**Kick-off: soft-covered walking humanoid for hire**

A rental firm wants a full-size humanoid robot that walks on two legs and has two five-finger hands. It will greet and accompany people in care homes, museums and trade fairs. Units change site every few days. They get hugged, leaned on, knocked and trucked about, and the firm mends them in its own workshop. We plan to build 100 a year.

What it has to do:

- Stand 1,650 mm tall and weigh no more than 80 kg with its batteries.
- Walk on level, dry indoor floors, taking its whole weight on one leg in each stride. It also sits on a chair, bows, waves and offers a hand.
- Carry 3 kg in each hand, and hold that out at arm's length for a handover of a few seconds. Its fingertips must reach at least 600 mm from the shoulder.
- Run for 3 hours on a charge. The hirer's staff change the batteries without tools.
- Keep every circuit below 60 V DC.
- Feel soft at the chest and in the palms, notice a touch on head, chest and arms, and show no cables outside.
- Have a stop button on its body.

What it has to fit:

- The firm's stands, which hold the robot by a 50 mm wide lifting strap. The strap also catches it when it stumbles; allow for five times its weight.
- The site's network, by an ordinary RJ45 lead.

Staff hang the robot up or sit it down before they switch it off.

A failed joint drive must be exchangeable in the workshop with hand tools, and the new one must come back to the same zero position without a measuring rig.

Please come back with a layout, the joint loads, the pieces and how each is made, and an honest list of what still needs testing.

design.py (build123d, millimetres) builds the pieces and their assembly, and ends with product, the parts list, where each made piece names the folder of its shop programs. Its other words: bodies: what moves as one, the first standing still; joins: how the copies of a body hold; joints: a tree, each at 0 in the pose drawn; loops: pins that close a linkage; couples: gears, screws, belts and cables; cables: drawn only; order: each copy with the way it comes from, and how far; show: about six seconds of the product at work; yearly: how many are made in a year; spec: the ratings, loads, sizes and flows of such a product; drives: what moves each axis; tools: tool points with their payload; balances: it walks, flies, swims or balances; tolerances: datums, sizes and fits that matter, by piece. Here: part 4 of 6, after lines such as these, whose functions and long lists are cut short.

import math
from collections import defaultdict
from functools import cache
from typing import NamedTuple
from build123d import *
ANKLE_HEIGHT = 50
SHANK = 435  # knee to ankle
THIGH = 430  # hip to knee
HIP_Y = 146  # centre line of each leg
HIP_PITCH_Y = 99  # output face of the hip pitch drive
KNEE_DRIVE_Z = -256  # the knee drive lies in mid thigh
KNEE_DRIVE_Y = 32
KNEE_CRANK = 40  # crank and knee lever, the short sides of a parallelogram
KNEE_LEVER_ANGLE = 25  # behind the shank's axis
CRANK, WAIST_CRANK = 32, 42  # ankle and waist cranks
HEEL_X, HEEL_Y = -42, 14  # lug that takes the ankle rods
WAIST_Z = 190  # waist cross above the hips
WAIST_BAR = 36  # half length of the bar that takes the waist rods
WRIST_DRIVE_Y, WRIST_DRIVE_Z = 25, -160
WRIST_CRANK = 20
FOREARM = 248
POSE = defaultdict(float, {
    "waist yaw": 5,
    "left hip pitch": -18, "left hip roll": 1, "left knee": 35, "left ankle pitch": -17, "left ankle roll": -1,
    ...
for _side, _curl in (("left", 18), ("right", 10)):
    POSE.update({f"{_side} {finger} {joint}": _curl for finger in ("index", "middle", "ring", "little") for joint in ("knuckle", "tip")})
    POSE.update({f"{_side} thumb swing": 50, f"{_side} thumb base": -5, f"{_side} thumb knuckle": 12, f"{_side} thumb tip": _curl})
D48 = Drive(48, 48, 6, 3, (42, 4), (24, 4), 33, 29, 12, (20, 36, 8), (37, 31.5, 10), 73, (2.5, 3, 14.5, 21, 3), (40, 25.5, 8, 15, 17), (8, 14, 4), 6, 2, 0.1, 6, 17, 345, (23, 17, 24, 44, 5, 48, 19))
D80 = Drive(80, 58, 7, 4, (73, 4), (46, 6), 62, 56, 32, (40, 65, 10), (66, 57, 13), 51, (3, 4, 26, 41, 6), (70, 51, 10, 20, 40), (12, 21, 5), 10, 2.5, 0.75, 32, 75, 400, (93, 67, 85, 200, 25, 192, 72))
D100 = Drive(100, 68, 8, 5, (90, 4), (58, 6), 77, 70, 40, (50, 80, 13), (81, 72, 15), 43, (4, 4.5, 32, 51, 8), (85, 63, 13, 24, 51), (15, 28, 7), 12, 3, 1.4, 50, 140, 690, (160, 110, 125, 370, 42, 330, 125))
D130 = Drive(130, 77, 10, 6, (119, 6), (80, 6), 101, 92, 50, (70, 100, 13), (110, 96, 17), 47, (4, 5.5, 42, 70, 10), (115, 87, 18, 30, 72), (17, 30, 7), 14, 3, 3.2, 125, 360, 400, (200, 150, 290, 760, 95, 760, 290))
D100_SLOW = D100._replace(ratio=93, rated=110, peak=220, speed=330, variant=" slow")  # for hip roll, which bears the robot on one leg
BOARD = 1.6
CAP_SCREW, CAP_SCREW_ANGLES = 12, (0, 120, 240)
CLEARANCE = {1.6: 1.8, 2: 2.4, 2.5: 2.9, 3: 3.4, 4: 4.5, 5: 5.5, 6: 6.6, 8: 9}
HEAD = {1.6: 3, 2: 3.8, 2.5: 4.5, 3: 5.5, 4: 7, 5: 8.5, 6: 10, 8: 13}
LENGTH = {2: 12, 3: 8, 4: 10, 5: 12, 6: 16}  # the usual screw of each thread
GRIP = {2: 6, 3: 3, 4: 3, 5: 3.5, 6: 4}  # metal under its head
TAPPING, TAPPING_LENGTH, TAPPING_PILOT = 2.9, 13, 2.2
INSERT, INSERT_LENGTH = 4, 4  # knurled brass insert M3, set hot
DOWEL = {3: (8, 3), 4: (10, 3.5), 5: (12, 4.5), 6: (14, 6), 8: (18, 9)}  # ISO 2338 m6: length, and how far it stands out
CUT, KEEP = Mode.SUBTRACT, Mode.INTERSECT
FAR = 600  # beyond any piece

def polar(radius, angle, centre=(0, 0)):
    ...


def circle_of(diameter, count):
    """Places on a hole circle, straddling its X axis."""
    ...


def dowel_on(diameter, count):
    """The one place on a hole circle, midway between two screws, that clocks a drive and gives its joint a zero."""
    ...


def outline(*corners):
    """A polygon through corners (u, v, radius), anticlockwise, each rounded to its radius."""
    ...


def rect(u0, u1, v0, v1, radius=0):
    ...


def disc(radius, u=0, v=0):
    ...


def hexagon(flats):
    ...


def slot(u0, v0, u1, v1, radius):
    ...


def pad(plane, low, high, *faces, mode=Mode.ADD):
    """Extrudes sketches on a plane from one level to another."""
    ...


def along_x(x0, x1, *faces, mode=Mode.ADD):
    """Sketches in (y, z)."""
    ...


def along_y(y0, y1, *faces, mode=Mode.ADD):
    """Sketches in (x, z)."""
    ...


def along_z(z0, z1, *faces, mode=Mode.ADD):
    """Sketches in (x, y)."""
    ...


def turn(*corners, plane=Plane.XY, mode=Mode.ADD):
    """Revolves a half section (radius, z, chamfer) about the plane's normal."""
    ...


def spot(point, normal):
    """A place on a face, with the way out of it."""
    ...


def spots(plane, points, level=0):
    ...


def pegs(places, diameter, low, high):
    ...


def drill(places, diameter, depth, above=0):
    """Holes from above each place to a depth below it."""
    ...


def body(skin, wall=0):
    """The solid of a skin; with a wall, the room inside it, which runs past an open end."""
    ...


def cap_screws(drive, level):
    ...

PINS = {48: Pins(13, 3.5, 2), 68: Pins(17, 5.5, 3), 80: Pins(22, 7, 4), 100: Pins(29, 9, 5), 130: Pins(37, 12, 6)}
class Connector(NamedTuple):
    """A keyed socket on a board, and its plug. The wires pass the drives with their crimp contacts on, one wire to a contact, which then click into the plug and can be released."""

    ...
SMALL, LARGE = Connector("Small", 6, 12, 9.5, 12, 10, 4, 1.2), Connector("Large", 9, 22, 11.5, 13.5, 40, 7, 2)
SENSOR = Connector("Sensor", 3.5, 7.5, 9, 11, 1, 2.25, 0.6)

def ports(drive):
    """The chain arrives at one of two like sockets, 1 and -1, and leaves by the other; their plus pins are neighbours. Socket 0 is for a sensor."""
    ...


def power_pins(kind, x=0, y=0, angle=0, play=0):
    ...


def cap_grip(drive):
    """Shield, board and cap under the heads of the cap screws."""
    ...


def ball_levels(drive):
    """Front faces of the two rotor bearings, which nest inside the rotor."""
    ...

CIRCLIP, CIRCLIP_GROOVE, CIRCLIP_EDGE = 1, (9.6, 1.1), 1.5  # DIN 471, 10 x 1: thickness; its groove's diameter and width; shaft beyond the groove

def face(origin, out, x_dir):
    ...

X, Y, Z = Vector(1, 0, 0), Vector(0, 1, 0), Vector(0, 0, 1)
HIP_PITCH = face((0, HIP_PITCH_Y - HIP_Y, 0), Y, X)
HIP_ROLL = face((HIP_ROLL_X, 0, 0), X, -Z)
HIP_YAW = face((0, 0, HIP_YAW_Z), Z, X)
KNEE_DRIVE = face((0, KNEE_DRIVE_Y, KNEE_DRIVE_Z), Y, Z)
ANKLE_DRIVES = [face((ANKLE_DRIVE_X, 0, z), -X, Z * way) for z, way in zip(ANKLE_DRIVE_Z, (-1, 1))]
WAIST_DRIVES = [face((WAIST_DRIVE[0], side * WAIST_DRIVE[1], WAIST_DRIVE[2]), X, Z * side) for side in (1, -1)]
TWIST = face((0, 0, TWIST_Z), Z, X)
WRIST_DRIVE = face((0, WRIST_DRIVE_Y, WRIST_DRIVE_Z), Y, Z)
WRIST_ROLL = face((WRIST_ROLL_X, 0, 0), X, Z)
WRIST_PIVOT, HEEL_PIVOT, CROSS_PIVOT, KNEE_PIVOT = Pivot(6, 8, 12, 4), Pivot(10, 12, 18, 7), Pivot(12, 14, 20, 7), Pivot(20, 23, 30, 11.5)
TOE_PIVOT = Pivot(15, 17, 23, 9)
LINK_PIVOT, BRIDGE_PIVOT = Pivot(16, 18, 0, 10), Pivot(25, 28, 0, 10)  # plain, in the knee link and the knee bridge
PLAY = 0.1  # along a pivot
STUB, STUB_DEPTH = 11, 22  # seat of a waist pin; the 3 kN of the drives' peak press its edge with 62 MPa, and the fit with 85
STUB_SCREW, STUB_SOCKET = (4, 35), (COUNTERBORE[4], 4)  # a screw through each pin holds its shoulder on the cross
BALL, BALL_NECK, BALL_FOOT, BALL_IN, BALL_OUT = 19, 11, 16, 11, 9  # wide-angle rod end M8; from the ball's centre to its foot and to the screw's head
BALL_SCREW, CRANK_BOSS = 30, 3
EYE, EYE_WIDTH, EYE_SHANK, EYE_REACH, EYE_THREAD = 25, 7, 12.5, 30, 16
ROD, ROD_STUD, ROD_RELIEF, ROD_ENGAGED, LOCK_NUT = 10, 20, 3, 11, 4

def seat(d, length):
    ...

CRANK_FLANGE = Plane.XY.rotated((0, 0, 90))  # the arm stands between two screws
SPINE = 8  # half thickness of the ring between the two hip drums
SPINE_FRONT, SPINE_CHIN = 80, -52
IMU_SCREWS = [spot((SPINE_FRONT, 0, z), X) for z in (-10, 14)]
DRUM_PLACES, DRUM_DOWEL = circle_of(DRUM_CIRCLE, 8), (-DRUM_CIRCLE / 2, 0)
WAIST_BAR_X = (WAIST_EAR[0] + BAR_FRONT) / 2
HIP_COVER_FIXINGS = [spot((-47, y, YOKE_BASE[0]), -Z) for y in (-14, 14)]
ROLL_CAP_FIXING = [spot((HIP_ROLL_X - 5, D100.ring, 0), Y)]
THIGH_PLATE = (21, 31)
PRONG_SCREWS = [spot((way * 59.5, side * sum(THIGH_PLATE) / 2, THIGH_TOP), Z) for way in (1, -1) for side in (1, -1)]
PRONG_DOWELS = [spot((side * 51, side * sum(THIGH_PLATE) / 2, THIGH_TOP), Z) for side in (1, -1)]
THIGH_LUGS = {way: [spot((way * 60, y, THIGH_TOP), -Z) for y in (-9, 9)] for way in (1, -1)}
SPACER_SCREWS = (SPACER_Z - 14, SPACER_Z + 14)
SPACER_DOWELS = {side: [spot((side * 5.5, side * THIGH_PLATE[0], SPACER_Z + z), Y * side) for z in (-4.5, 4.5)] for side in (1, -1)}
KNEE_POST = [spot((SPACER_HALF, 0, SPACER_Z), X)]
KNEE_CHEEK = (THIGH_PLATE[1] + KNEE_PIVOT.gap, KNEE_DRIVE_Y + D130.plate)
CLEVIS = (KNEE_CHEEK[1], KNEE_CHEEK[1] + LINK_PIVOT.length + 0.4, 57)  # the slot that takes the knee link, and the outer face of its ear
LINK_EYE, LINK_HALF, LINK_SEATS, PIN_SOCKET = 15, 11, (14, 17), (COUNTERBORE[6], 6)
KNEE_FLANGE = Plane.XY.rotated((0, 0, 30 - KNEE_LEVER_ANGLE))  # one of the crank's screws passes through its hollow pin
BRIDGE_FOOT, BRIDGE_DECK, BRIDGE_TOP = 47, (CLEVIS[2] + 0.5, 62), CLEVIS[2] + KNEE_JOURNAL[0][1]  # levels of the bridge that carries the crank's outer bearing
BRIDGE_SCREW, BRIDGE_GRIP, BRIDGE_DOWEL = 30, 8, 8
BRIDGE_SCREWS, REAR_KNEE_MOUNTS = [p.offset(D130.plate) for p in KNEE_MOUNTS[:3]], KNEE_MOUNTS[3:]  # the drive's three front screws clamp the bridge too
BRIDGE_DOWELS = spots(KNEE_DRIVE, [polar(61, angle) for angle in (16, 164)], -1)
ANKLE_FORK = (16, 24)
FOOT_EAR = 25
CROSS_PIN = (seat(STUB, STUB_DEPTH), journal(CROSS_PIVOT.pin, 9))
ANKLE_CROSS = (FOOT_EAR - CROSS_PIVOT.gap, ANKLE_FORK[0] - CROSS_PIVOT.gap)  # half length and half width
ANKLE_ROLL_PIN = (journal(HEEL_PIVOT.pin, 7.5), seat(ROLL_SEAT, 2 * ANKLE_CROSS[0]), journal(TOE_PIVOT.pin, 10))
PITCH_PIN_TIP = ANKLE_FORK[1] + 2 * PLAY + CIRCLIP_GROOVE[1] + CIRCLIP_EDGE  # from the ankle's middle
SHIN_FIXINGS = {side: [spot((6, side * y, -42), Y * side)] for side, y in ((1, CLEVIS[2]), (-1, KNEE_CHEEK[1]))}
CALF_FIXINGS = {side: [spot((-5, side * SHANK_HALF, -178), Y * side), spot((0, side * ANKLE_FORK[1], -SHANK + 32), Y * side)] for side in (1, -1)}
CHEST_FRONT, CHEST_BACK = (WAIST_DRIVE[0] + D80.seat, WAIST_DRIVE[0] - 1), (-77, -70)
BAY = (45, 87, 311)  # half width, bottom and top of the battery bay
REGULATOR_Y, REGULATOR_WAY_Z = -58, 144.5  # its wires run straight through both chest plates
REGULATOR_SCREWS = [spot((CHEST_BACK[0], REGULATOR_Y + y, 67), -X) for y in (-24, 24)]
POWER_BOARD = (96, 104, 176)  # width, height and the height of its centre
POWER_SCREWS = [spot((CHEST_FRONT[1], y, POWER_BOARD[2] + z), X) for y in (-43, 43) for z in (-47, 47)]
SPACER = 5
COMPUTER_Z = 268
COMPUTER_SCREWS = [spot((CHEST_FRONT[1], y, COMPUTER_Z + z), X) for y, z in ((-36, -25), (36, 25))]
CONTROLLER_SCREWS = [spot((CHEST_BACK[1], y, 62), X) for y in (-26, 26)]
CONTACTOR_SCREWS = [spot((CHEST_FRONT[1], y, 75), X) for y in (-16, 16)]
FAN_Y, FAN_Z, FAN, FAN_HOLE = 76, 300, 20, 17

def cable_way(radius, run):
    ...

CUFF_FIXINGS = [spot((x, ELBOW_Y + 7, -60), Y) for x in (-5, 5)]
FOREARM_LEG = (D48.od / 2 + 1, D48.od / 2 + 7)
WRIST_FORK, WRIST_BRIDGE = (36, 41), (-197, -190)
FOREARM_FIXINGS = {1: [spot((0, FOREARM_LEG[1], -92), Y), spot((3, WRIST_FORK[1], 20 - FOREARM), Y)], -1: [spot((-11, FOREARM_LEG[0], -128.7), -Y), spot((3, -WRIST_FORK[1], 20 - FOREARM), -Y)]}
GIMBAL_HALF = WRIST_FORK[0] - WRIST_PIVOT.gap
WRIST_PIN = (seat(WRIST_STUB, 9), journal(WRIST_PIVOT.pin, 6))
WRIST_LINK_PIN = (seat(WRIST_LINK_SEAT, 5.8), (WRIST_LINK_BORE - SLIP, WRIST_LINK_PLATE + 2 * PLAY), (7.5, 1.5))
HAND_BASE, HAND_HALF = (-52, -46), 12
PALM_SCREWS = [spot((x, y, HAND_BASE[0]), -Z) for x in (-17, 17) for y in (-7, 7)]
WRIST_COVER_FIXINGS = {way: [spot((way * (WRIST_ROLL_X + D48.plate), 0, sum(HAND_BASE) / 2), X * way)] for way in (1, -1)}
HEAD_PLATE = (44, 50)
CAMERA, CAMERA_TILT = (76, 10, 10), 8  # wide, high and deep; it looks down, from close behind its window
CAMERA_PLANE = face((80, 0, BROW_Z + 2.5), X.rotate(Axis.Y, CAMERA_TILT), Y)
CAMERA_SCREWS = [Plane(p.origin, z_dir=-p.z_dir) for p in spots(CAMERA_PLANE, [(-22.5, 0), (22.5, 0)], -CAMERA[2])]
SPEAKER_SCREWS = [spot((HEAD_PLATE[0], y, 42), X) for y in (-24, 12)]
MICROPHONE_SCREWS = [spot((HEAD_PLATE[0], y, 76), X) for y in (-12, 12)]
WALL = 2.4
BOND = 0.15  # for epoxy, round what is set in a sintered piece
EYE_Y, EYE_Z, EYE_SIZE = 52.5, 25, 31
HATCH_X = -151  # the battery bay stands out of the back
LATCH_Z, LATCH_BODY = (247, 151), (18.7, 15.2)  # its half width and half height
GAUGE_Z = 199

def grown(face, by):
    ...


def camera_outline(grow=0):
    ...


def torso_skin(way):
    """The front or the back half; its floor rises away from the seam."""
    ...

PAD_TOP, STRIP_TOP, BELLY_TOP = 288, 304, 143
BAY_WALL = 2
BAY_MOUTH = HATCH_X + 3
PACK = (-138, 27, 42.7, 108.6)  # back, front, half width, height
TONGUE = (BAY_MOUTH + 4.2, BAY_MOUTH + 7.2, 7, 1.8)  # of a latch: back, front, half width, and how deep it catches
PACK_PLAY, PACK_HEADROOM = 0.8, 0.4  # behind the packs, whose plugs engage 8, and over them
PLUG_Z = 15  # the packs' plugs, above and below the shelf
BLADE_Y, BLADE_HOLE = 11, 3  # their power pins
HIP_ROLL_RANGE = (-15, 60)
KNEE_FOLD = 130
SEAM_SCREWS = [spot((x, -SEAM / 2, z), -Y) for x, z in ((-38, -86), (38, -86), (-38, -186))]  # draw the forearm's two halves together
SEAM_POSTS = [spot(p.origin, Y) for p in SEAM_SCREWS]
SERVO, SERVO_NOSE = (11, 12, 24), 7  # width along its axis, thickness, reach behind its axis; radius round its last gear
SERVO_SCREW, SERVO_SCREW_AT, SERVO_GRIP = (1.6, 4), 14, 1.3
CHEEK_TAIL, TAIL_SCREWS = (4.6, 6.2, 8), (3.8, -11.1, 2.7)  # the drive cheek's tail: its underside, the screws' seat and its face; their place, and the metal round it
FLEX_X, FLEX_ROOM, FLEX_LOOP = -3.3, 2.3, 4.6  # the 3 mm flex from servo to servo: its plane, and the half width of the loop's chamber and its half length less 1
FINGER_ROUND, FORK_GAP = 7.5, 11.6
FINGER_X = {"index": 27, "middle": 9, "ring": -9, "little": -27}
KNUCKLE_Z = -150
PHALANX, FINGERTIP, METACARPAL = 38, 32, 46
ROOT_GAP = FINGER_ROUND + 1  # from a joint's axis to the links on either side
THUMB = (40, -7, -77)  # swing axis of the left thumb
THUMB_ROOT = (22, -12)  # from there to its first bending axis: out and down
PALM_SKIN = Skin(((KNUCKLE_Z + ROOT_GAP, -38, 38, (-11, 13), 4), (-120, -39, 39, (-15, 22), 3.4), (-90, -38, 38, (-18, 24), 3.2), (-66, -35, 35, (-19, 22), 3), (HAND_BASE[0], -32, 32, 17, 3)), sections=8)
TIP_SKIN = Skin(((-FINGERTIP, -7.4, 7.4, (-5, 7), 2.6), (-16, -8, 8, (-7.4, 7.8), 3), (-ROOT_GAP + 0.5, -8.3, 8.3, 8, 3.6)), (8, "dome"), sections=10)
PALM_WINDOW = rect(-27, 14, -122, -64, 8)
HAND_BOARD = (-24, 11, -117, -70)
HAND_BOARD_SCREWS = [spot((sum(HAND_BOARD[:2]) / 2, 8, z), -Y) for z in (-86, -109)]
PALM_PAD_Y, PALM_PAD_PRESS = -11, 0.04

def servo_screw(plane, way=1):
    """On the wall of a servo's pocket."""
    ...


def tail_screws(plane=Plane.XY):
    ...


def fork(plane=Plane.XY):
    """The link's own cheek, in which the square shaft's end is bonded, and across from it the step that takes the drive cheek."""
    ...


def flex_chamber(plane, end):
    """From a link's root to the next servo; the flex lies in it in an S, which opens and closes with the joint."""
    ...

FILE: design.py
def servo_pocket(plane, lead=False):
    """The seat of a servo whose axis is the plane's X, the hole for its screw and, in the palm, the way for its lead."""
    wide, thick, reach = SERVO
    pad(plane, 0, reach, rect(-wide / 2 - BOND, wide / 2 + BOND, -thick / 2 - BOND, thick / 2 + BOND), mode=CUT)
    if lead:
        pad(plane, reach, reach + 15, disc(2.5), mode=CUT)
    drill([servo_screw(plane)], CLEARANCE[SERVO_SCREW[0]], 0, SERVO_GRIP)
    add(pegs([servo_screw(plane)], HEAD[SERVO_SCREW[0]] + 0.6, SERVO_GRIP, 40), mode=CUT)


def make_phalanx(skin, length):
    with BuildPart() as part:
        add(body(skin))
        fork()
        servo_pocket(Plane.XY.offset(-length))
        flex_chamber(Plane.XY, length - SERVO[2])
    return part.part


def make_fingertip():
    with BuildPart() as part:
        add(body(TIP_SKIN))
        fork()
    return part.part


SWING_SERVO = Plane((0, 0, 0), x_dir=Z, z_dir=-X)  # in the thumb's root, whose X points away from the palm
ROOT_SERVO = Plane((THUMB_ROOT[0], 0, THUMB_ROOT[1]), x_dir=-Y, z_dir=Z)


def make_thumb_root():
    out, down = THUMB_ROOT
    tail, flank = down + SERVO[2], out - SERVO[1] / 2
    with BuildPart() as part:
        along_z(down + ROOT_GAP, tail + 2, rect(ROOT_GAP, out + 8.5, -8.3, 8.3, 3))
        along_z(-CHEEK_TAIL[2], 0, rect(ROOT_GAP, out - FINGER_ROUND - 0.5, -7, 7, 1))
        fork(SWING_SERVO)
        servo_pocket(ROOT_SERVO)
        flex_chamber(SWING_SERVO, flank)
        along_y(-FLEX_ROOM, FLEX_ROOM, rect(flank - 2.5, flank, FLEX_X, FAR), rect(flank, out + 2, tail, FAR), mode=CUT)  # the flex goes on up the servo's flank
    return part.part


@cache
def make_left_palm():
    with BuildPart() as part:
        add(body(PALM_SKIN))
        along_y(-FAR, 8, grown(PALM_WINDOW, -2), mode=CUT)  # room for the hand's board
        along_y(-FAR, PALM_PAD_Y, PALM_WINDOW, mode=CUT)
        along_z(-70, 0, slot(-4, 0, 4, 0, 5), mode=CUT)
        for x in FINGER_X.values():
            servo_pocket(Plane((x, 0, KNUCKLE_Z)), lead=True)
        along_z(-126, -116, slot(-27, 0, 27, 0, 3), mode=CUT)
        along_z(THUMB[2] - 18, THUMB[2] + 15, rect(THUMB[0] - ROOT_GAP, FAR, -FAR, THUMB[1] + 10), mode=CUT)
        servo_pocket(Plane(THUMB, x_dir=Z, z_dir=-X), lead=True)
        drill(PALM_SCREWS, TAPPING_PILOT, 0, 9)
        drill(HAND_BOARD_SCREWS, TAPPING_PILOT, 8)
    return part.part


def make_left_palm_pad():
    """Silicone; it is pressed into the palm, and comes out for service."""
    with BuildPart() as part:
        add(body(PALM_SKIN))
        along_y(-FAR, PALM_PAD_Y, grown(PALM_WINDOW, PALM_PAD_PRESS), mode=KEEP)
    return part.part


def mirrored(piece):
    with BuildPart() as part:
        add(piece)
        mirror(about=Plane.XZ, mode=Mode.REPLACE)
    return part.part


def make_right_palm():
    return mirrored(make_left_palm())


def make_right_palm_pad():
    return mirrored(make_left_palm_pad())


def make_battery_pack():
    """z = 0 is the middle of the shelf; the lower pack is the upper one turned over."""
    back, front, wide, high = PACK
    low, middle = BAY_WALL / 2, PLUG_Z - PACK_HEADROOM / 2
    socket = rect(-16, 16, middle - 7, middle + 7, 3)
    with BuildPart() as pack:
        along_x(back, front - 0.2, rect(-wide, wide, low, low + high, 4))
        along_x(back, back + 4, rect(-30, 30, 66, 86, 4), mode=CUT)  # grip, with a lip to pull on
        along_x(back + 4, back + 16, rect(-30, 30, 66, 98, 4), mode=CUT)
        along_x(front - 8, front, socket, grown(socket, 3.5) - grown(socket, 2.5), mode=CUT)  # blind-mate socket, which floats 1 each way
        extrude(Plane.YZ.offset(front - 1.7) * socket, amount=1.5, taper=-45, mode=CUT)
    return pack.part

def make_battery_plug():
    with BuildPart() as plug:
        along_x(PACK[1] - 8, CHEST_FRONT[1] + SPACER, rect(-15.5, 15.5, PLUG_Z - 6.5, PLUG_Z + 6.5, 3))
        chamfer(plug.edges().group_by(Axis.X)[0], 1.5)
        along_x(PACK[1], CHEST_FRONT[1] + SPACER + BOARD, *(disc(BLADE_HOLE / 2 - 0.1, y, PLUG_Z) for y in (BLADE_Y, -BLADE_Y)))
    return plug.part


def make_led_tape():
    with BuildPart() as tape:
        add(body(torso_skin(1), WALL + 0.1))
        along_x(112.5, FAR, rect(-26, 26, PAD_TOP + 3, STRIP_TOP - 5), mode=KEEP)
    return tape.part


def make_perception_computer():
    x = CHEST_FRONT[1]
    with BuildPart() as unit:
        along_x(x, x + 48, rect(-45, 45, COMPUTER_Z - 35, COMPUTER_Z + 35, 4))
        along_x(x + 28, x + 48, *(rect(y - 2.5, y + 2.5, 0, FAR) for y in range(-36, 37, 9)), mode=CUT)  # fins
        along_x(x + 38, x + 48, rect(-25, 25, COMPUTER_Z - 25, COMPUTER_Z + 25, 4))  # its own fan
        along_x(x + 40, x + 48, disc(23, 0, COMPUTER_Z) - disc(10, 0, COMPUTER_Z), mode=CUT)
        drill(COMPUTER_SCREWS, 3, 0, 7)
    return unit.part


def make_motion_computer():
    x = CHEST_BACK[1]
    with BuildPart() as unit:
        along_x(x, x + 60, rect(-40, 40, 48, 76, 3))
        drill(CONTROLLER_SCREWS, 3, 0, 7)
    return unit.part


COIL_TABS = [(CHEST_FRONT[1] + 13.5, y, 98) for y in (-7, -11)]  # their tips


def make_contactor():
    x = CHEST_FRONT[1]
    with BuildPart() as unit:
        along_x(x, x + 8, rect(-22, 22, 58, 92, 4))
        along_x(x + 8, x + 42, disc(17, 0, 75))
        along_x(x + 42, x + 48, disc(3, -9, 75), disc(3, 9, 75))  # studs
        along_x(x + 8, x + 17, rect(-13.5, -4.5, 80, 93, 1))  # the coil's terminal block
        along_z(93, COIL_TABS[0][2], *(rect(u - 1.4, u + 1.4, v - 0.4, v + 0.4) for u, v, _ in COIL_TABS))
        drill(CONTACTOR_SCREWS, 3, 0, 7)
    return unit.part


REGULATOR = (27, 17)  # depth and half height


def make_shunt_regulator():
    """The back plate is its heat sink."""
    x, (right, left), z, (deep, high) = CHEST_BACK[0], (p.origin.Y for p in REGULATOR_SCREWS), REGULATOR_SCREWS[0].origin.Z, REGULATOR
    with BuildPart() as unit:
        along_x(x - GRIP[3], x, rect(right - 4, left + 4, z - high, z + high, 3))
        along_x(x - deep, x - GRIP[3], rect(right + 4, left - 4, z - high, z + high, 2))
        drill(REGULATOR_SCREWS, CLEARANCE[3], 0, GRIP[3])
    return unit.part


def make_standoff(length):
    """5.5 across flats: M3 in its foot, and a self-tapping stud for plastics."""
    with BuildPart() as standoff:
        along_z(0, length, hexagon(5.5))
        along_z(length, length + 8, disc(TAPPING / 2))
        along_z(0, 10, disc(1.5), mode=CUT)
    return standoff.part


def make_cable_bush(radius, run):
    """Its flange stands on z = 0."""
    with BuildPart() as bush:
        along_z(0, 0.8, cable_way(radius + 1, run))
        along_z(-D80.plate, 0, cable_way(radius - 0.05, run))
        along_z(-D80.plate, 0.8, cable_way(radius - 0.65, run), mode=CUT)
    return bush.part


def make_board_spacer():
    with BuildPart() as spacer:
        along_z(0, SPACER, disc(3) - disc(1.6))
    return spacer.part


POWER_OUTLETS = {  # place on the board, turn and size
    "left leg feed": (29, -38, 0, LARGE), "right leg feed": (-29, -38, 0, LARGE), "contactor out": (9, -38, 0, LARGE), "contactor in": (-9, -38, 0, LARGE),
    "left waist feed": (41, -8.5, 0, LARGE), "right waist feed": (-41, -8.5, 0, LARGE), "left arm feed": (39, 24, 0, LARGE), "right arm feed": (-39, 24, 0, LARGE),
    "neck feed": (-24, 46, 90, SMALL), "perception feed": (0, 46, 90, SMALL), "light feed": (24, 46, 90, SMALL), "motion feed": (29, -16, 0, SMALL), "panel feed": (-29, -16, 0, SMALL),
    "stop feed": (29, -1, 0, SMALL), "shunt feed": (-41, REGULATOR_WAY_Z - POWER_BOARD[2], 0, LARGE), "foil feed": (41, -31.5, 0, SENSOR),
}


def make_power_board():
    wide, high, middle = POWER_BOARD
    with BuildPart() as board:
        along_z(0, BOARD, rect(-wide / 2, wide / 2, -high / 2, high / 2, 3))
        along_z(0, BOARD, *(disc(1.6, p.origin.Y, p.origin.Z - middle) for p in POWER_SCREWS), mode=CUT)
        along_z(0, BOARD, *(pin for x, y, angle, kind in POWER_OUTLETS.values() for pin in power_pins(kind, x, y, angle)), mode=CUT)
        along_z(0, BOARD, *(disc(BLADE_HOLE / 2, x, GAUGE_Z - middle + z) for x in (BLADE_Y, -BLADE_Y) for z in (PLUG_Z, -PLUG_Z)), mode=CUT)
    return board.part


def make_fan():
    with BuildPart() as fan:
        along_z(0, FAN, rect(-20, 20, -20, 20, 3) - disc(18.5), disc(9))
        along_z(0, 1.5, *(rect(-19, 19, -1, 1).rotate(Axis.Z, angle) for angle in (0, 90)))
        along_z(3, FAN - 1, *(rect(8, 17.5, -0.5, 0.5).rotate(Axis.Z, 360 * k / 7) for k in range(7)))
        along_z(0, FAN, *(disc(1.7, u, v) for u in (-16, 16) for v in (-16, 16)), mode=CUT)
    return fan.part


def make_inertial_sensor():
    x, (low, high) = SPINE_FRONT, (p.origin.Z for p in IMU_SCREWS)
    with BuildPart() as unit:
        along_x(x, x + 3, rect(-11, 11, low - 4, high + 4, 2))
        along_x(x + 3, x + 11, rect(-11, 11, low + 4, high - 4))
        drill(IMU_SCREWS, CLEARANCE[3], 0, 3)
    return unit.part


def make_depth_camera():
    with BuildPart() as unit:
        pad(CAMERA_PLANE, -CAMERA[2], 0, camera_outline())
        pad(CAMERA_PLANE, -0.5, 0, *(disc(3, y) for y in (-25, -8, 8, 25)), mode=CUT)
        drill(CAMERA_SCREWS, 3, 7)
    return unit.part


def make_speaker():
    x = HEAD_PLATE[0]
    with BuildPart() as unit:
        along_x(x - 14, x, rect(-29, 17, 32, 52, 4))
        along_x(x - 14, x - 12, slot(-15, 42, 3, 42, 8), mode=CUT)
        drill(SPEAKER_SCREWS, 3, 7)
    return unit.part


def make_microphone_array():
    x = HEAD_PLATE[0]
    with BuildPart() as unit:
        along_x(x - 9, x, rect(-25, 25, 68, 84, 3))
        along_x(x - 9, x - 8, *(disc(1.5, y, 76) for y in (-21, -7, 7, 21)), mode=CUT)
        drill(MICROPHONE_SCREWS, 3, 7)
    return unit.part


def make_eye_display():
    with BuildPart() as unit:
        along_z(-8, -3.5, disc(EYE_SIZE / 2 - BOND))
    return unit.part


def make_hand_controller():
    with BuildPart() as unit:
        along_y(1, 8, rect(*HAND_BOARD, 6))
        drill(HAND_BOARD_SCREWS, CLEARANCE[3], 0, 7)
    return unit.part


def make_hatch_latch():
    """A flush slide latch; z = 0 is the middle of its grip, and its sprung tongue points up."""
    with BuildPart() as latch:
        along_x(HATCH_X - 1, HATCH_X, rect(-21, 21, -17.5, 17.5, 4))
        along_x(HATCH_X, HATCH_X + 11, rect(-LATCH_BODY[0], LATCH_BODY[0], -LATCH_BODY[1], LATCH_BODY[1], 3))
        along_x(HATCH_X - 1, HATCH_X + 8, rect(-16.5, 16.5, -6, 13, 2), mode=CUT)
        along_x(HATCH_X - 1, HATCH_X + 1, rect(-16.5, 16.5, -13, -8, 1), mode=CUT)
    return latch.part


def make_latch_tongue():
    reach, (back, front, wide, catch) = BAY[2] - BAY_WALL - LATCH_Z[0], TONGUE
    with BuildPart() as tongue:
        along_y(-wide, wide, outline((back, LATCH_BODY[1]), (front, LATCH_BODY[1]), (front, reach - 0.4), (back + 0.8, reach + catch), (back, reach + catch)))
    return tongue.part


def make_charge_gauge():
    with BuildPart() as unit:
        along_x(BAY_MOUTH, BAY_MOUTH + 5, rect(-39, 36, GAUGE_Z - 10, GAUGE_Z + 10, 2))
        along_x(HATCH_X - 0.3, BAY_MOUTH, disc(6.8, 26, GAUGE_Z), *(disc(1.9, 8 - 10.5 * k, GAUGE_Z) for k in range(5)))
        along_x(BAY_MOUTH + 5, PACK[0], *(disc(1.2, y, GAUGE_Z + z) for y in (-4, 4) for z in (-6, 6)))  # spring contacts
    return unit.part


def make_panel_fitting(thread, depth, socket):
    """A push button or a round socket; its flange stands on z = 0."""
    r, hollow = thread / 2, -6 if socket else 1.5
    with BuildPart() as unit:
        turn((0, hollow), (r - 2, hollow), (r - 2, 2), (r + 1.5, 2, 0.8), (r + 1.5, 0), (r, 0), (r, -depth), (0, -depth))
    return unit.part


def make_panel_nut(thread):
    with BuildPart() as nut:
        along_z(0, 3, hexagon(thread + 3) - disc(thread / 2))
    return nut.part


def make_network_socket():
    """RJ45 coupler that snaps into a 2 mm panel."""
    with BuildPart() as unit:
        along_z(0, 1, rect(-9, 9, -8.5, 8.5))
        along_z(-20, 0, rect(-7.9, 7.9, -7.4, 7.4))
        along_y(-3, 3, outline((-8.5, -2), (-7.9, -6), (7.9, -6), (8.5, -2)))
        along_z(-14, 1, rect(-5.9, 5.9, -2.5, 4.5), rect(-3, 3, -5, 0), mode=CUT)
    return unit.part


# ================================================================ putting it together
COPIES, BODIES = defaultdict(list), defaultdict(list)
JOINTS, JOINS, LOOPS, COUPLES, DRIVEN, ORDER, CABLES = [], [], [], [], [], [], []
SOCKETS = {}  # for the harness
_lift = THIGH * math.cos(math.radians(POSE["left hip pitch"])) + SHANK * math.cos(math.radians(POSE["left ankle pitch"]))
AT = {"pelvis": Pos(0, 0, ANKLE_HEIGHT + _lift * math.cos(math.radians(POSE["left hip roll"]))) * Rot(0, 0, 180)}  # where each link is
BODIES["pelvis"] = []


def point(place, local=(0, 0, 0)):
    return [round(v, 4) for v in (place * Pos(local)).position]


def toward(place, local):
    return [round(v, 6) for v in (place * Pos(local)).position - place.position]


def hinge(name, on, moves, origin, axis, limits=None, angle=None):
    """A joint at a place of the link it is on; limits count from the straight stance."""
    angle = POSE[name] if angle is None else angle
    AT[moves] = AT[on] * origin * Location((0, 0, 0), axis, angle)
    JOINTS.append({"name": name, "type": "hinge", "on": on, "moves": moves, "at": point(AT[moves]), "axis": toward(AT[moves], axis)})
    if limits:
        JOINTS[-1]["range"] = [round(limit - angle, 2) for limit in limits]
    return AT[moves]


def copy(piece, link, place):
    COPIES[piece].append(place)
    BODIES[link].append(name := f"{piece}-{len(COPIES[piece])}")
    return name


def last(piece):
    return f"{piece}-{len(COPIES[piece])}"


class Bench:
    """A group of pieces that is built aside."""

    def __init__(self, name):
        self.name, self.steps = name, []

    def step(self, names, place, *moves):
        """The moves lead from the pieces' seat outward, in the coordinates of that place."""
        if len(moves) == 1:
            self.steps.append({"put": names, "from": toward(place, Vector(moves[0]).normalized()), "travel": Vector(moves[0]).length})
        else:
            self.steps.append({"put": names, "path": [toward(place, move) for move in moves]} if moves else {"put": names})

    def put(self, piece, link, place, *moves, join=None):
        self.step([name := copy(piece, link, place)], place, *moves)
        if join:
            JOINS.append([name, *join])
        return name

    def screws(self, piece, link, frame, places, grip, reach=40):
        """Screws whose heads bear that far above the places; a negative grip puts them in from below."""
        heads = [frame * p.location * Pos(0, 0, grip) * Rot(180 * (grip < 0), 0, 0) for p in places]
        for way in {tuple(toward(head, Z)): None for head in heads}:
            alike = [head for head in heads if tuple(toward(head, Z)) == way]
            self.step([copy(piece, link, head) for head in alike], alike[0], Z * reach)

    def dowels(self, d, link, frame, places, seat):
        """Presses dowels into a piece, until they stand their height above the places."""
        length, out = DOWEL[d]
        for place in places:
            self.put(f"Dowel {d}x{length}", link, frame * place.location * Pos(0, 0, out - length), Z * 20, join=(seat, "press"))

    def fit(self, group, place, *moves):
        ORDER.append({"group": group.name, "steps": group.steps})
        self.step([f"@{group.name}"], place, *moves)


class Outlet(NamedTuple):
    link: str
    at: Location
    kind: Connector
    board: Location = None  # the middle of a driver board


def connect(bench, name, board, outlet, turned=0, parts=("socket", "plug")):
    SOCKETS[name] = outlet
    pair = [copy(f"{outlet.kind.name} {part}", outlet.link, outlet.at * Rot(0, 0, turned)) for part in parts]
    bench.step(pair, outlet.at, Z * 30)
    JOINS.append([pair[0], board, "solder"])


def screw_for(d, length=None):
    return f"Screw M{d}x{length or LENGTH[d]}"


SIDES = {"left": 1, "right": -1}
LINKAGE_YIELD = 0.8  # of two cranks and rods, at the ends of their travel
LINKED = {  # drives that work through rods: the axis, the other axis of the pair, and the leverage
    "left waist": ("waist pitch", "waist roll", WAIST_BAR_X / WAIST_CRANK), "right waist": ("waist roll", "waist pitch", (WAIST_BAR + BALL_IN) / WAIST_CRANK),
    **{f"{name} {drive}": (f"{name} {axis}", partner and f"{name} {partner}", lever) for name in SIDES for drive, axis, partner, lever in (
        ("knee drive", "knee", None, 1), ("wrist drive", "wrist pitch", None, 1),
        ("upper ankle", "ankle pitch", "ankle roll", -HEEL_X / CRANK), ("lower ankle", "ankle roll", "ankle pitch", (HEEL_Y + BALL_IN) / CRANK))},
}
SENSED = ("left hip pitch", *(f"{name} {joint}" for name in SIDES for joint in ("arm yaw", "elbow", "forearm twist", "wrist drive")))  # drives that a sensor plugs into
BUS_ENDS = [(joint, -1) for joint in ("left lower ankle", "right lower ankle", "waist yaw", "neck pitch")]  # the arms' bus ends in the hand controllers
TERMINATOR = "plug with 120 ohm terminator"  # the resistor is crimped into its two data contacts


def drive_module(joint, drive, case, case_at, output, output_at):
    """A joint module: its housing rides on one link and its flange on the other."""
    bench, rotor, size = Bench(f"{joint} drive"), f"{joint} rotor", drive.od
    back, front = -Z * (drive.length + 25), Z * 50
    driven = next(j for j in JOINTS if j["name"] == joint)
    JOINTS.append({"name": rotor, "type": "hinge", "on": case, "moves": rotor, "at": point(case_at), "axis": [v if driven["on"] == case else -v for v in driven["axis"]]})

    def bearing(bench, kind, links, places, move, seats):
        rings = [copy(f"{kind} {ring} ring {size}", link, place) for ring, link, place in zip(("outer", "inner"), links, places)]
        bench.step(rings, case_at, move)
        JOINS.extend([ring, seat, "press"] for ring, seat in zip(rings, seats) if seat)
        return rings

    housing = bench.put(f"Drive housing {size}", case, case_at)
    _, inner = bearing(bench, "Output bearing", (case, output), (case_at, output_at), back, (housing, None))
    bench.put(f"Pin ring {size}{drive.variant}", case, case_at, back, join=(housing, "press"))
    bench.put(f"Retaining ring {size}", case, case_at, back, join=(housing, "snap"))  # sprung into its groove
    hub = Bench(f"{joint} flange")
    flange = hub.put(f"Output flange {size}", output, output_at, join=(inner, "press"))
    tube = hub.put(f"Cable tube {size}", output, output_at, back, join=(flange, "press"))
    bench.fit(hub, case_at, -back)
    spindle = Bench(f"{joint} spindle")
    shaft = spindle.put(f"Rotor shaft {size}", rotor, case_at)
    magnets = spindle.put(f"Rotor {size}", rotor, case_at, front, join=(shaft, "glue"))
    near, far = (case_at * Pos(0, 0, level - drive.ball[2]) for level in ball_levels(drive))
    carrier, eccentric = copy(f"Cycloid carrier {size}{drive.variant}", output, output_at), copy(f"Eccentric {size}{drive.variant}", rotor, case_at)
    bearing(spindle, "Rotor bearing", (output, rotor), (near, near), front, (carrier, shaft))
    spindle.step([carrier, eccentric], case_at, front)  # a stepped sleeve presses on both
    JOINS.append([eccentric, shaft, "press"])
    bearing(spindle, "Rotor bearing", (case, rotor), (far, far), back, (None, shaft))
    bench.fit(spindle, case_at, back)
    pins = PINS[size]
    bench.screws(screw_for(pins.screw), output, output_at, pins.places(drive.bearing_front), GRIP[pins.screw])
    stator = bench.put(f"Stator {size}", case, case_at, back, join=(housing, "glue"))
    bench.put(f"Wave washer {size}", case, case_at, back)
    bench.put(f"End shield {size}", case, case_at, back)
    bench.put(f"Rotor encoder ring {size}", rotor, case_at, back, join=(shaft, "glue"))
    board_at = case_at * Pos(0, 0, drive.board_front) * Rot(180, 0, 0)
    board = bench.put(f"Driver board {size}", case, board_at, -back, join=(stator, "solder"))
    for number, port in ports(drive).items():  # at a chain's end, a plug without wires closes the second socket
        outlet = Outlet(case, board_at * Pos(0, 0, BOARD) * port.place, port.kind, board_at * Pos(0, 0, BOARD))
        pair = ("socket", TERMINATOR if (joint, number) in BUS_ENDS else "plug")
        connect(bench, (joint, number), board, outlet, port.turned, pair if number or joint in SENSED else pair[:1])
    bench.put(f"Output encoder ring {size}", output, output_at, back, join=(tube, "glue"))
    bench.put(f"Drive cap {size}", case, case_at, back)
    bench.put(f"Grommet {size}", case, case_at, back)
    bench.screws(screw_for(drive.cap_screw, CAP_SCREW), case, case_at, cap_screws(drive, drive.shield_front - 1), -cap_grip(drive))
    bench.dowels(drive.screw, case, case_at, spots(Plane.XY, dowel_on(*drive.mount), drive.seat), housing)
    COUPLES.append({"follows": rotor, "drive": joint, "ratio": -drive.ratio, "between": [eccentric, carrier], "unit": True})
    axis, partner, lever = LINKED.get(joint, (joint, None, 1))
    motors = 2 * LINKAGE_YIELD if partner else 1  # a pair gives its torque and its range to either axis, not to both at once
    DRIVEN.append({"joint": axis, "by": [stator, magnets], "rated": round(drive.rated * lever * motors), "peak": round(drive.peak * lever * motors), "speed": round(drive.speed / lever),
                   "brake": False, **({"with": partner} if partner else {})})
    return bench


def mount(bench, joint, drive, case, case_at, output, output_at, *moves, length=None, grip=None, first=0):
    """Builds a module, seats it from behind in its link and screws it there, from that screw on."""
    bench.fit(drive_module(joint, drive, case, case_at, output, output_at), case_at, *(moves or [-Z * (drive.length + 80)]))
    bench.screws(screw_for(drive.screw, length), case, case_at, spots(Plane.XY, circle_of(*drive.mount)[first:], drive.seat), grip or GRIP[drive.screw])
    bench.dowels(drive.screw, output, output_at, spots(Plane.XY, dowel_on(*drive.output)), last(f"Output flange {drive.od}"))


def bolt(bench, drive, link, output_at, length=None, grip=None):
    """Screws a link to a module's output flange."""
    bench.screws(screw_for(drive.screw, length), link, output_at, spots(Plane.XY, circle_of(*drive.output)), grip or GRIP[drive.screw])


def cover(bench, piece, link, way, fixings=(), grip=GRIP[3], screw=screw_for(3), at=None):
    at = at or AT[link]
    name = bench.put(piece, link, at, way * 250)
    if fixings:
        bench.screws(screw, link, at, fixings, grip)
    return name


def with_inserts(name, piece, link, places):
    group = Bench(name)
    made = group.put(piece, link, AT[link])
    for place in places:
        group.put("Insert", link, AT[link] * place.location * Rot(180, 0, 0), Z * 20, join=(made, "press"))  # melted in
    return group


def lined(piece, foil, link, way):
    """One half of an arm's cover, with its touch foil."""
    group = Bench(f"{link} cover {piece[-1]}")
    made = group.put(piece, link, AT[link])
    group.put(foil, link, AT[link] * Rot(0, 0, 90 - 90 * way), -Y * 80, join=(made, "glue"))
    return group


def standing_cover(bench, group, link, standoff, places, grip, reach=40):
    """A front cover on standoffs, screwed from inside the frame."""
    at = AT[link]
    for place in places:
        group.put(standoff, link, at * place.location, -Z * 100)
    bench.fit(group, at, X * 250)
    bench.screws(screw_for(3, 12), link, at, places, grip, reach)


def bush(bench, pivot, link, seat, flange, way, *moves):
    """Presses a bush in the way given, until its flange bears at that point."""
    place = AT[link] * spot(flange, way).location
    name = copy(f"Bush {pivot.pin}", link, place)
    bench.step([name], AT[link], -way * (pivot.length if moves else 40), *moves)
    JOINS.append([name, seat, "press"])


def pin(bench, piece, link, seat, tip, out, frame=None):
    bench.put(piece, link, (frame or AT[link]) * spot(tip, out).location, Z * 130, join=(seat, "press"))


def waist_pin(bench, cross, way, ear):
    """Presses a pin through an ear into the waist cross, and screws it there."""
    link, tip = "waist cross", way * (ear - CROSS_PIVOT.gap - STUB_DEPTH)
    pin(bench, "Cross pin", link, cross, tip, way)
    bench.screws(screw_for(*STUB_SCREW), link, AT[link], [spot(tip, way)], sum(length for _, length in CROSS_PIN) - STUB_SOCKET[1])


def crank_ball(arm):
    return 0, arm, D80.plate + CRANK_BOSS + BALL_IN


def crank_angle(drive_at, arm, ball, length):
    """How far a crank must turn for its rod to reach that ball."""
    low, high = -75, 75
    error = lambda angle: ((drive_at * Rot(0, 0, angle) * Pos(crank_ball(arm))).position - ball).length - length
    for _ in range(40):
        middle = (low + high) / 2
        low, high = (middle, high) if error(middle) * error(low) > 0 else (low, middle)
    return middle


CRANKS = {"Crank": CRANK, "Waist crank": WAIST_CRANK}
HEEL_BALLS = [spot((HEEL_X, side * (HEEL_Y + BALL_IN), 0), Y * side) for side in (-1, 1)]
WAIST_BALLS = [spot((WAIST_BAR_X, side * (WAIST_BAR + BALL_IN), WAIST_Z), Y * side) for side in (1, -1)]
ANKLE_RODS = [round((drive.from_local_coords(crank_ball(CRANK)) - ball.origin + Z * SHANK).length, 1) for drive, ball in zip(ANKLE_DRIVES, HEEL_BALLS)]
WAIST_ROD = round((WAIST_DRIVES[0].from_local_coords(crank_ball(WAIST_CRANK)) - WAIST_BALLS[0].origin + Z * WAIST_Z).length, 1)


def crank_drive(bench, joint, piece, link, drive_face, ball_at, length, clock=0):
    at, crank = AT[link] * drive_face.location, f"{joint} crank"
    output = hinge(joint, link, crank, drive_face.location, Z, angle=crank_angle(at, CRANKS[piece], ball_at.position, length))
    mount(bench, joint, D80, link, at * Rot(0, 0, clock), crank, output * CRANK_FLANGE.location)
    bench.put(piece, crank, output, Z * 60)
    bolt(bench, D80, crank, output * CRANK_FLANGE.location)


def push_rod(bench, joint, piece, arm, far_link, far_at, lift=0):
    """A rod from a crank to a ball on another link."""
    crank, rod = f"{joint} crank", f"{joint} rod"
    near_at = AT[crank] * Pos(crank_ball(arm))
    way = (near_at.position - far_at.position).normalized()
    group = Bench(rod)
    group.put(piece, rod, spot((near_at.position + far_at.position) / 2, way).location)
    for link, ball, out, hand in ((crank, near_at, way, ""), (far_link, far_at, -way, " left-hand")):
        eye = Plane(ball.position, x_dir=Vector(toward(ball, Z)).cross(out), z_dir=out).location
        group.put(f"Lock nut{hand}", rod, eye * Pos(0, 0, -EYE_REACH - LOCK_NUT), Z * 50)
        group.step([copy(f"Rod end eye{hand}", rod, eye), copy(f"Rod end ball{hand}", link, ball)], eye, Z * 50)
    out = Vector(toward(near_at, Z))
    up = out.cross(Vector(toward(far_at, Z))).normalized()
    bench.fit(group, Pos(), *([up * math.copysign(lift, up.Z)] if lift else []), out * 100)
    for link, ball in ((crank, near_at), (far_link, far_at)):
        bench.screws("Button screw", link, ball, [Plane.XY], BALL_OUT)
    JOINTS.append({"name": rod, "type": "ball", "on": crank, "moves": rod, "at": point(near_at), "axis": list(way)})
    LOOPS.append({"between": [rod, far_link], "type": "ball", "at": point(far_at), "axis": toward(far_at, Z)})


def parallel_link(name, crank, far_link, frame, near, far):
    """The long side of a parallelogram; near and far are its pins, in the frame's coordinates."""
    JOINTS.append({"name": name, "type": "hinge", "on": crank, "moves": name, "at": point(frame, near), "axis": toward(frame, Y)})
    LOOPS.append({"between": [name, far_link], "at": point(frame, far), "axis": toward(frame, Y)})
    AT[name] = frame
    return frame * face(near, Y, -Z).location


def build_shank(side_name):
    """Foot, ankle and shank, with the two ankle drives."""
    shank, cross, foot = (f"{side_name} {link}" for link in ("shank", "ankle cross", "foot"))
    hinge(f"{side_name} ankle pitch", shank, cross, Pos(0, 0, -SHANK), Y, (-40, 40))
    at = hinge(f"{side_name} ankle roll", cross, foot, Pos(), X * SIDES[side_name], (-22, 22))
    shoe = Bench(f"{side_name} foot")
    plate = shoe.put("Foot plate", foot, at)
    for way, pivot in ((X, TOE_PIVOT), (-X, HEEL_PIVOT)):
        bush(shoe, pivot, foot, plate, way * FOOT_EAR, way, Z * 60)
    block = shoe.put("Ankle cross", cross, AT[cross], Z * 60)
    shoe.put("Ankle roll pin", cross, AT[cross] * face(-X * (ANKLE_CROSS[0] + ANKLE_ROLL_PIN[0][1]), X, -Z).location, Z * 130, join=(block, "press"))
    sole = shoe.put("Sole", foot, at, -Z * 60, join=(plate, "glue"))
    shoe.put("Shoe upper", foot, at, Z * 80, join=(sole, "glue"))

    bench = Bench(f"{side_name} shank")
    frame = bench.put("Shank frame", shank, AT[shank])
    for way, pivot in ((Y, CROSS_PIVOT), (-Y, HEEL_PIVOT)):
        bush(bench, pivot, shank, frame, way * ANKLE_FORK[0] - Z * SHANK, way, -Z * 60)
    joints = [f"{side_name} {which} ankle" for which in ("upper", "lower")]
    for joint, drive, ball, length in zip(joints, ANKLE_DRIVES, HEEL_BALLS, ANKLE_RODS):
        crank_drive(bench, joint, "Crank", shank, drive, at * ball.location, length)
    bench.fit(shoe, AT[shank], -Z * 120)
    pin(bench, "Ankle pitch pin", cross, block, -Y * PITCH_PIN_TIP, Y)
    bench.put("Circlip", cross, AT[cross] * face(Y * (CIRCLIP_EDGE - PITCH_PIN_TIP), Y, X).location, -Z * 8, join=(last("Ankle pitch pin"), "snap"))
    for joint, piece, ball in zip(joints, ("Long ankle rod", "Short ankle rod"), HEEL_BALLS):
        push_rod(bench, joint, piece, CRANK, foot, at * ball.location, lift=45)
    return bench, frame


def build_leg(robot, side_name):
    side = SIDES[side_name]
    pitch, roll, yaw, knee, drive = (f"{side_name} {j}" for j in ("hip pitch", "hip roll", "hip yaw", "knee", "knee drive"))
    hip, yoke, thigh, shank, crank, foot = (f"{side_name} {link}" for link in ("hip", "hip yoke", "thigh", "shank", "knee crank", "foot"))
    flip = Rot(90 - 90 * side, 0, 0)  # the right hip bracket is the left one turned over
    centre = Pos(0, side * HIP_Y, 0)
    hinge(pitch, "pelvis", hip, centre, Y, (-120, 45))
    hinge(roll, hip, yoke, Pos(), X * side, HIP_ROLL_RANGE)
    hinge(yaw, yoke, thigh, Pos(), Z * side, (-45, 45))
    hinge(knee, thigh, shank, Pos(0, 0, -THIGH), Y, (0, KNEE_FOLD))
    hinge(drive, thigh, crank, KNEE_DRIVE.location * Rot(0, 0, 180 + 2 * KNEE_LEVER_ANGLE), Z, angle=POSE[knee])

    drum, drum_at, bracket_at = Bench(f"{side_name} hip drum"), AT["pelvis"] * centre * flip * HIP_PITCH.location, AT[hip] * flip
    drum.put("Hip drum", "pelvis", drum_at)
    mount(drum, pitch, D130, "pelvis", drum_at, hip, bracket_at * HIP_PITCH.location)
    robot.dowels(4, "pelvis", drum_at, spots(Plane.XY, [DRUM_DOWEL], SPINE - HIP_PITCH_Y), last("Pelvis spine"))
    robot.fit(drum, drum_at, Z * 150)
    robot.screws(screw_for(4), "pelvis", drum_at, spots(Plane.XY, DRUM_PLACES, SPINE - HIP_PITCH_Y), GRIP[4])
    bracket = Bench(f"{side_name} hip")
    bracket.put("Hip bracket", hip, bracket_at)
    mount(bracket, roll, D100_SLOW, hip, bracket_at * HIP_ROLL.location, yoke, AT[yoke] * HIP_ROLL.location, length=16, grip=D100.plate)
    cover(bracket, "Hip roll cap", hip, -X, ROLL_CAP_FIXING, 2, at=bracket_at)
    robot.fit(bracket, bracket_at, Y * 200)
    bolt(robot, D130, hip, bracket_at * HIP_PITCH.location)
    robot.put("Hip yoke", yoke, AT[yoke], X * 5, -Z * 200)
    bolt(robot, D100, yoke, AT[yoke] * HIP_ROLL.location)
    cover(robot, f"{side_name.title()} hip cover", yoke, -Z, HIP_COVER_FIXINGS, 2.5)

    at, leg = AT[thigh], Bench(f"{side_name} leg")
    outer = leg.put("Outer thigh plate", thigh, at)
    leg.dowels(BRIDGE_DOWEL, thigh, at, BRIDGE_DOWELS, outer)
    mount(leg, drive, D130, thigh, at * KNEE_DRIVE.location, crank, AT[crank] * KNEE_FLANGE.location, first=len(BRIDGE_SCREWS))
    spacer = Bench(f"{side_name} thigh spacer")
    spacer.dowels(4, thigh, at, SPACER_DOWELS[1] + SPACER_DOWELS[-1], spacer.put("Thigh spacer", thigh, at))
    leg.fit(spacer, at, -Y * 80)
    inner = leg.put("Inner thigh plate", thigh, at, -Y * 80)
    for way, plate in ((Y, outer), (-Y, inner)):
        leg.screws(screw_for(6), thigh, at, [spot(way * THIGH_PLATE[0] + Z * z, way) for z in SPACER_SCREWS], GRIP[6])
        bush(leg, KNEE_PIVOT, thigh, plate, way * THIGH_PLATE[1] - Z * THIGH, -way)
    for place, plate in zip(PRONG_DOWELS, (outer, inner)):
        leg.dowels(3, thigh, at, [place], plate)
    head = Bench(f"{side_name} thigh head")
    head.put("Thigh head", thigh, at)
    mount(head, yaw, D100, thigh, at * HIP_YAW.location, yoke, AT[yoke] * HIP_YAW.location)
    leg.fit(head, at, Z * 150)
    leg.screws(screw_for(5), thigh, at, PRONG_SCREWS, GRIP[5])
    arm = leg.put("Knee crank", crank, AT[crank], Z * 60)
    *plain, through_pin = spots(KNEE_FLANGE, circle_of(*D130.output))
    leg.screws(screw_for(6), crank, AT[crank], plain, GRIP[6])
    lower, frame = build_shank(side_name)
    leg.fit(lower, AT[shank], -Z * 150)
    pin(leg, "Knee axle", shank, frame, -Y * KNEE_CHEEK[1], Y)
    u, v = polar(KNEE_CRANK, -90 - KNEE_LEVER_ANGLE - POSE[knee])
    eyes = [Vector(u, CLEVIS[0] + 0.2, v + z) for z in (KNEE_DRIVE_Z, -THIGH)]
    link, link_at = Bench(f"{side_name} knee link"), parallel_link(f"{side_name} knee link", crank, shank, at, *eyes)
    bar = link.put("Knee link", link.name, link_at)
    for eye in eyes:
        bush(link, LINK_PIVOT, link.name, bar, eye + Y * LINK_PIVOT.length, -Y)
    leg.fit(link, at, -X * 16 - Z * 12, -X * 60)
    for eye, body_name, seat in zip(eyes, (crank, shank), (arm, frame)):
        pin(leg, "Knee link pin", body_name, seat, (eye.X, KNEE_CHEEK[0], eye.Z), Y, at)
    leg.screws(screw_for(6, 30), crank, AT[crank], [through_pin], CLEVIS[2] - KNEE_DRIVE_Y - PIN_SOCKET[1])
    leg.put("Knee journal", crank, AT[crank] * Pos(0, 0, CLEVIS[2] - KNEE_DRIVE_Y), Z * 30, join=(arm, "glue"))
    bridge = Bench(f"{side_name} knee bridge")
    bush(bridge, BRIDGE_PIVOT, thigh, bridge.put("Knee bridge", thigh, at), (0, BRIDGE_TOP, KNEE_DRIVE_Z), -Y)
    leg.fit(bridge, at, Y * 60)
    leg.screws(screw_for(D130.screw, BRIDGE_SCREW), thigh, at, BRIDGE_SCREWS, BRIDGE_GRIP)

    standing_cover(leg, with_inserts(f"{thigh} front", "Front thigh cover", thigh, THIGH_LUGS[1]), thigh, "Knee standoff", KNEE_POST, -5)
    leg.fit(with_inserts(f"{thigh} back", "Rear thigh cover", thigh, THIGH_LUGS[-1]), at, -X * 250)
    leg.screws(screw_for(3), thigh, at, THIGH_LUGS[1] + THIGH_LUGS[-1], INSERT_LENGTH - LENGTH[3])
    cover(leg, "Shin cover", shank, X, SHIN_FIXINGS[1] + SHIN_FIXINGS[-1])
    for way, piece in ((1, "Calf cover A"), (-1, "Calf cover B")):
        cover(leg, piece, shank, Y * way, CALF_FIXINGS[way])
    robot.fit(leg, at, -Z * 200)
    bolt(robot, D100, yoke, AT[yoke] * HIP_YAW.location)

def finger_joint(bench, name, parent, link, origin, limits, piece, case_at=None):
    """A servo, and the drive cheek that ties a link to its hub."""
    at = AT[link]
    hub_at = at if case_at is None else at * SWING_SERVO.location
    servo = [copy("Finger servo case", parent, case_at or AT[parent] * origin), copy("Finger servo hub", link, hub_at)]
    bench.step(servo, hub_at, Z * 50)
    bench.put("Drive cheek", link, hub_at, X * 40, join=(piece, "glue"))
    bench.screws("Finger screw", link, hub_at, tail_screws(), 0)
    DRIVEN.append({"joint": name, "by": servo, "rated": 0.5, "peak": 1.2, "speed": 120, "brake": False})


def fasten_servo(bench, link, group, case_at, way=1, reach=50):
    bench.fit(group, case_at, -Z * reach)
    bench.screws(screw_for(*SERVO_SCREW), link, case_at, [servo_screw(Plane.XY, way)], SERVO_GRIP)


def build_digit(name, parent, links):
    """A finger or thumb from its tip inward. Links are (joint, piece, origin, limits); returns the group and the place of its first servo."""
    chain = [parent]
    for joint, _, origin, limits in links:
        hinge(f"{name} {joint}", chain[-1], f"{name} {joint} link", origin, -Z * SIDES[name.split()[0]] if joint == "swing" else -X, limits)
        chain.append(f"{name} {joint} link")
    beyond = None
    for (joint, piece, origin, limits), on, link in reversed(list(zip(links, chain, chain[1:]))):
        bench = Bench(link)
        made = bench.put(piece, link, AT[link])
        if beyond:
            fasten_servo(bench, link, *beyond)
        case_at = AT[on] * origin * SWING_SERVO.location if joint == "swing" else None
        finger_joint(bench, f"{name} {joint}", on, link, origin, limits, made, case_at)
        beyond = bench, case_at or AT[on] * origin
    return beyond


def build_hand(side_name):
    side, hand = SIDES[side_name], f"{side_name} hand"
    at, bench, over = AT[hand], Bench(hand), Rot(0, 0, 90 - 90 * side)
    palm = bench.put(f"{side_name.title()} palm", hand, at)
    digits = {finger: [("knuckle", "Phalanx", Pos(x, 0, KNUCKLE_Z) * over, (0, 85)), ("tip", "Fingertip", Pos(0, 0, -PHALANX), (0, 85))] for finger, x in FINGER_X.items()}
    digits["thumb"] = [("swing", "Thumb root", Pos(THUMB[0], side * THUMB[1], THUMB[2]), (0, 90)), ("base", "Thumb metacarpal", ROOT_SERVO.location, (-35, 25)),
                       ("knuckle", "Phalanx", Pos(0, 0, -METACARPAL), (0, 70)), ("tip", "Fingertip", Pos(0, 0, -PHALANX), (0, 80))]
    for digit, links in digits.items():
        fasten_servo(bench, hand, *build_digit(f"{side_name} {digit}", hand, links), side if digit == "thumb" else 1, 90)
    unit_at = at * Pos(sum(HAND_BOARD[:2]) / 2, 0, 0) * over * Pos(-sum(HAND_BOARD[:2]) / 2, 0, 0)
    bench.put("Hand controller", hand, unit_at, -Y * 60)
    bench.screws("Tapping screw", hand, unit_at, HAND_BOARD_SCREWS, 7)
    bench.put(f"{side_name.title()} palm pad", hand, at, -Y * side * 60, join=(palm, "press"))
    bench.put("Hand bracket", hand, at, Z * 40)
    bench.screws("Tapping screw", hand, at, PALM_SCREWS, HAND_BASE[0] - HAND_BASE[1])
    return bench


def build_forearm(side_name):
    twist, pitch, drive, roll = (f"{side_name} {j}" for j in ("forearm twist", "wrist pitch", "wrist drive", "wrist roll"))
    elbow, forearm, crank, gimbal, hand = (f"{side_name} {link}" for link in ("elbow", "forearm", "wrist crank", "wrist", "hand"))
    at = hinge(twist, elbow, forearm, Pos(), Z * SIDES[side_name], (-100, 100))
    hinge(pitch, forearm, gimbal, Pos(0, 0, -FOREARM), Y, (-45, 45))
    hinge(drive, forearm, crank, WRIST_DRIVE.location * Rot(0, 0, 270), Z, angle=POSE[pitch])
    hinge(roll, gimbal, hand, Pos(), X * SIDES[side_name], (-45, 45))
    wrist = Bench(f"{side_name} wrist")
    ring = wrist.put("Wrist gimbal", gimbal, AT[gimbal])
    mount(wrist, roll, D48, gimbal, AT[gimbal] * WRIST_ROLL.location, hand, AT[hand] * WRIST_ROLL.location)
    wrist.put("Gimbal cover", gimbal, AT[gimbal], -X * 80, join=(last("Drive housing 48"), "glue"))
    wrist.fit(build_hand(side_name), AT[hand], X * 4, -Z * 100)
    bolt(wrist, D48, hand, AT[hand] * WRIST_ROLL.location)

    bench = Bench(forearm)
    frame = bench.put("Forearm frame", forearm, at)
    for way in (Y, -Y):
        bush(bench, WRIST_PIVOT, forearm, frame, way * WRIST_FORK[0] - Z * FOREARM, way, -Z * 40)
    mount(bench, twist, D48, forearm, at * TWIST.location, elbow, AT[elbow] * TWIST.location, -Z * 9.5, -Y * 90)
    mount(bench, drive, D48, forearm, at * WRIST_DRIVE.location, crank, AT[crank])
    arm = bench.put("Wrist crank", crank, AT[crank], Z * 50)
    bolt(bench, D48, crank, AT[crank])
    bench.fit(wrist, at, -Z * 100)
    for way in (Y, -Y):
        pin(bench, "Wrist pin", gimbal, ring, way * (GIMBAL_HALF - WRIST_PIN[0][1]), way)
    u, v = polar(WRIST_CRANK, 180 - POSE[pitch])
    eyes = [Vector(u, FOREARM_LEG[1] + 0.1, v + z) for z in (WRIST_DRIVE_Z, -FOREARM)]
    link = f"{side_name} wrist link"
    bench.put("Wrist link", link, parallel_link(link, crank, gimbal, at, *eyes), Z * 50)
    for eye, body_name, seat in zip(eyes, (crank, gimbal), (arm, ring)):
        pin(bench, "Wrist link pin", body_name, seat, eye - Y * (PLAY + WRIST_LINK_PIN[0][1]), Y, at)
    for way, piece in ((1, "Forearm cover A"), (-1, "Forearm cover B")):
        group = lined(piece, "Forearm foil", forearm, way)
        for place in SEAM_POSTS * (way > 0):
            group.put("Seam standoff", forearm, at * place.location, -Z * 50)
        bench.fit(group, at, Y * way * 250)
        bench.screws(screw_for(3), forearm, at, FOREARM_FIXINGS[way], GRIP[3])
    bench.screws(screw_for(3), forearm, at, SEAM_SCREWS, GRIP[3])
    for turned in (0, 180):
        cover(bench, "Wrist cover", hand, X, WRIST_COVER_FIXINGS[1], at=AT[hand] * Rot(0, 0, turned))
    lower = Bench(f"{side_name} lower arm")
    lower.put("Elbow bracket", elbow, AT[elbow])
    cover(lower, "Elbow cuff", elbow, -Z, CUFF_FIXINGS)
    lower.fit(bench, at, -Z * 100)
    bolt(lower, D48, elbow, AT[elbow] * TWIST.location)
    return lower
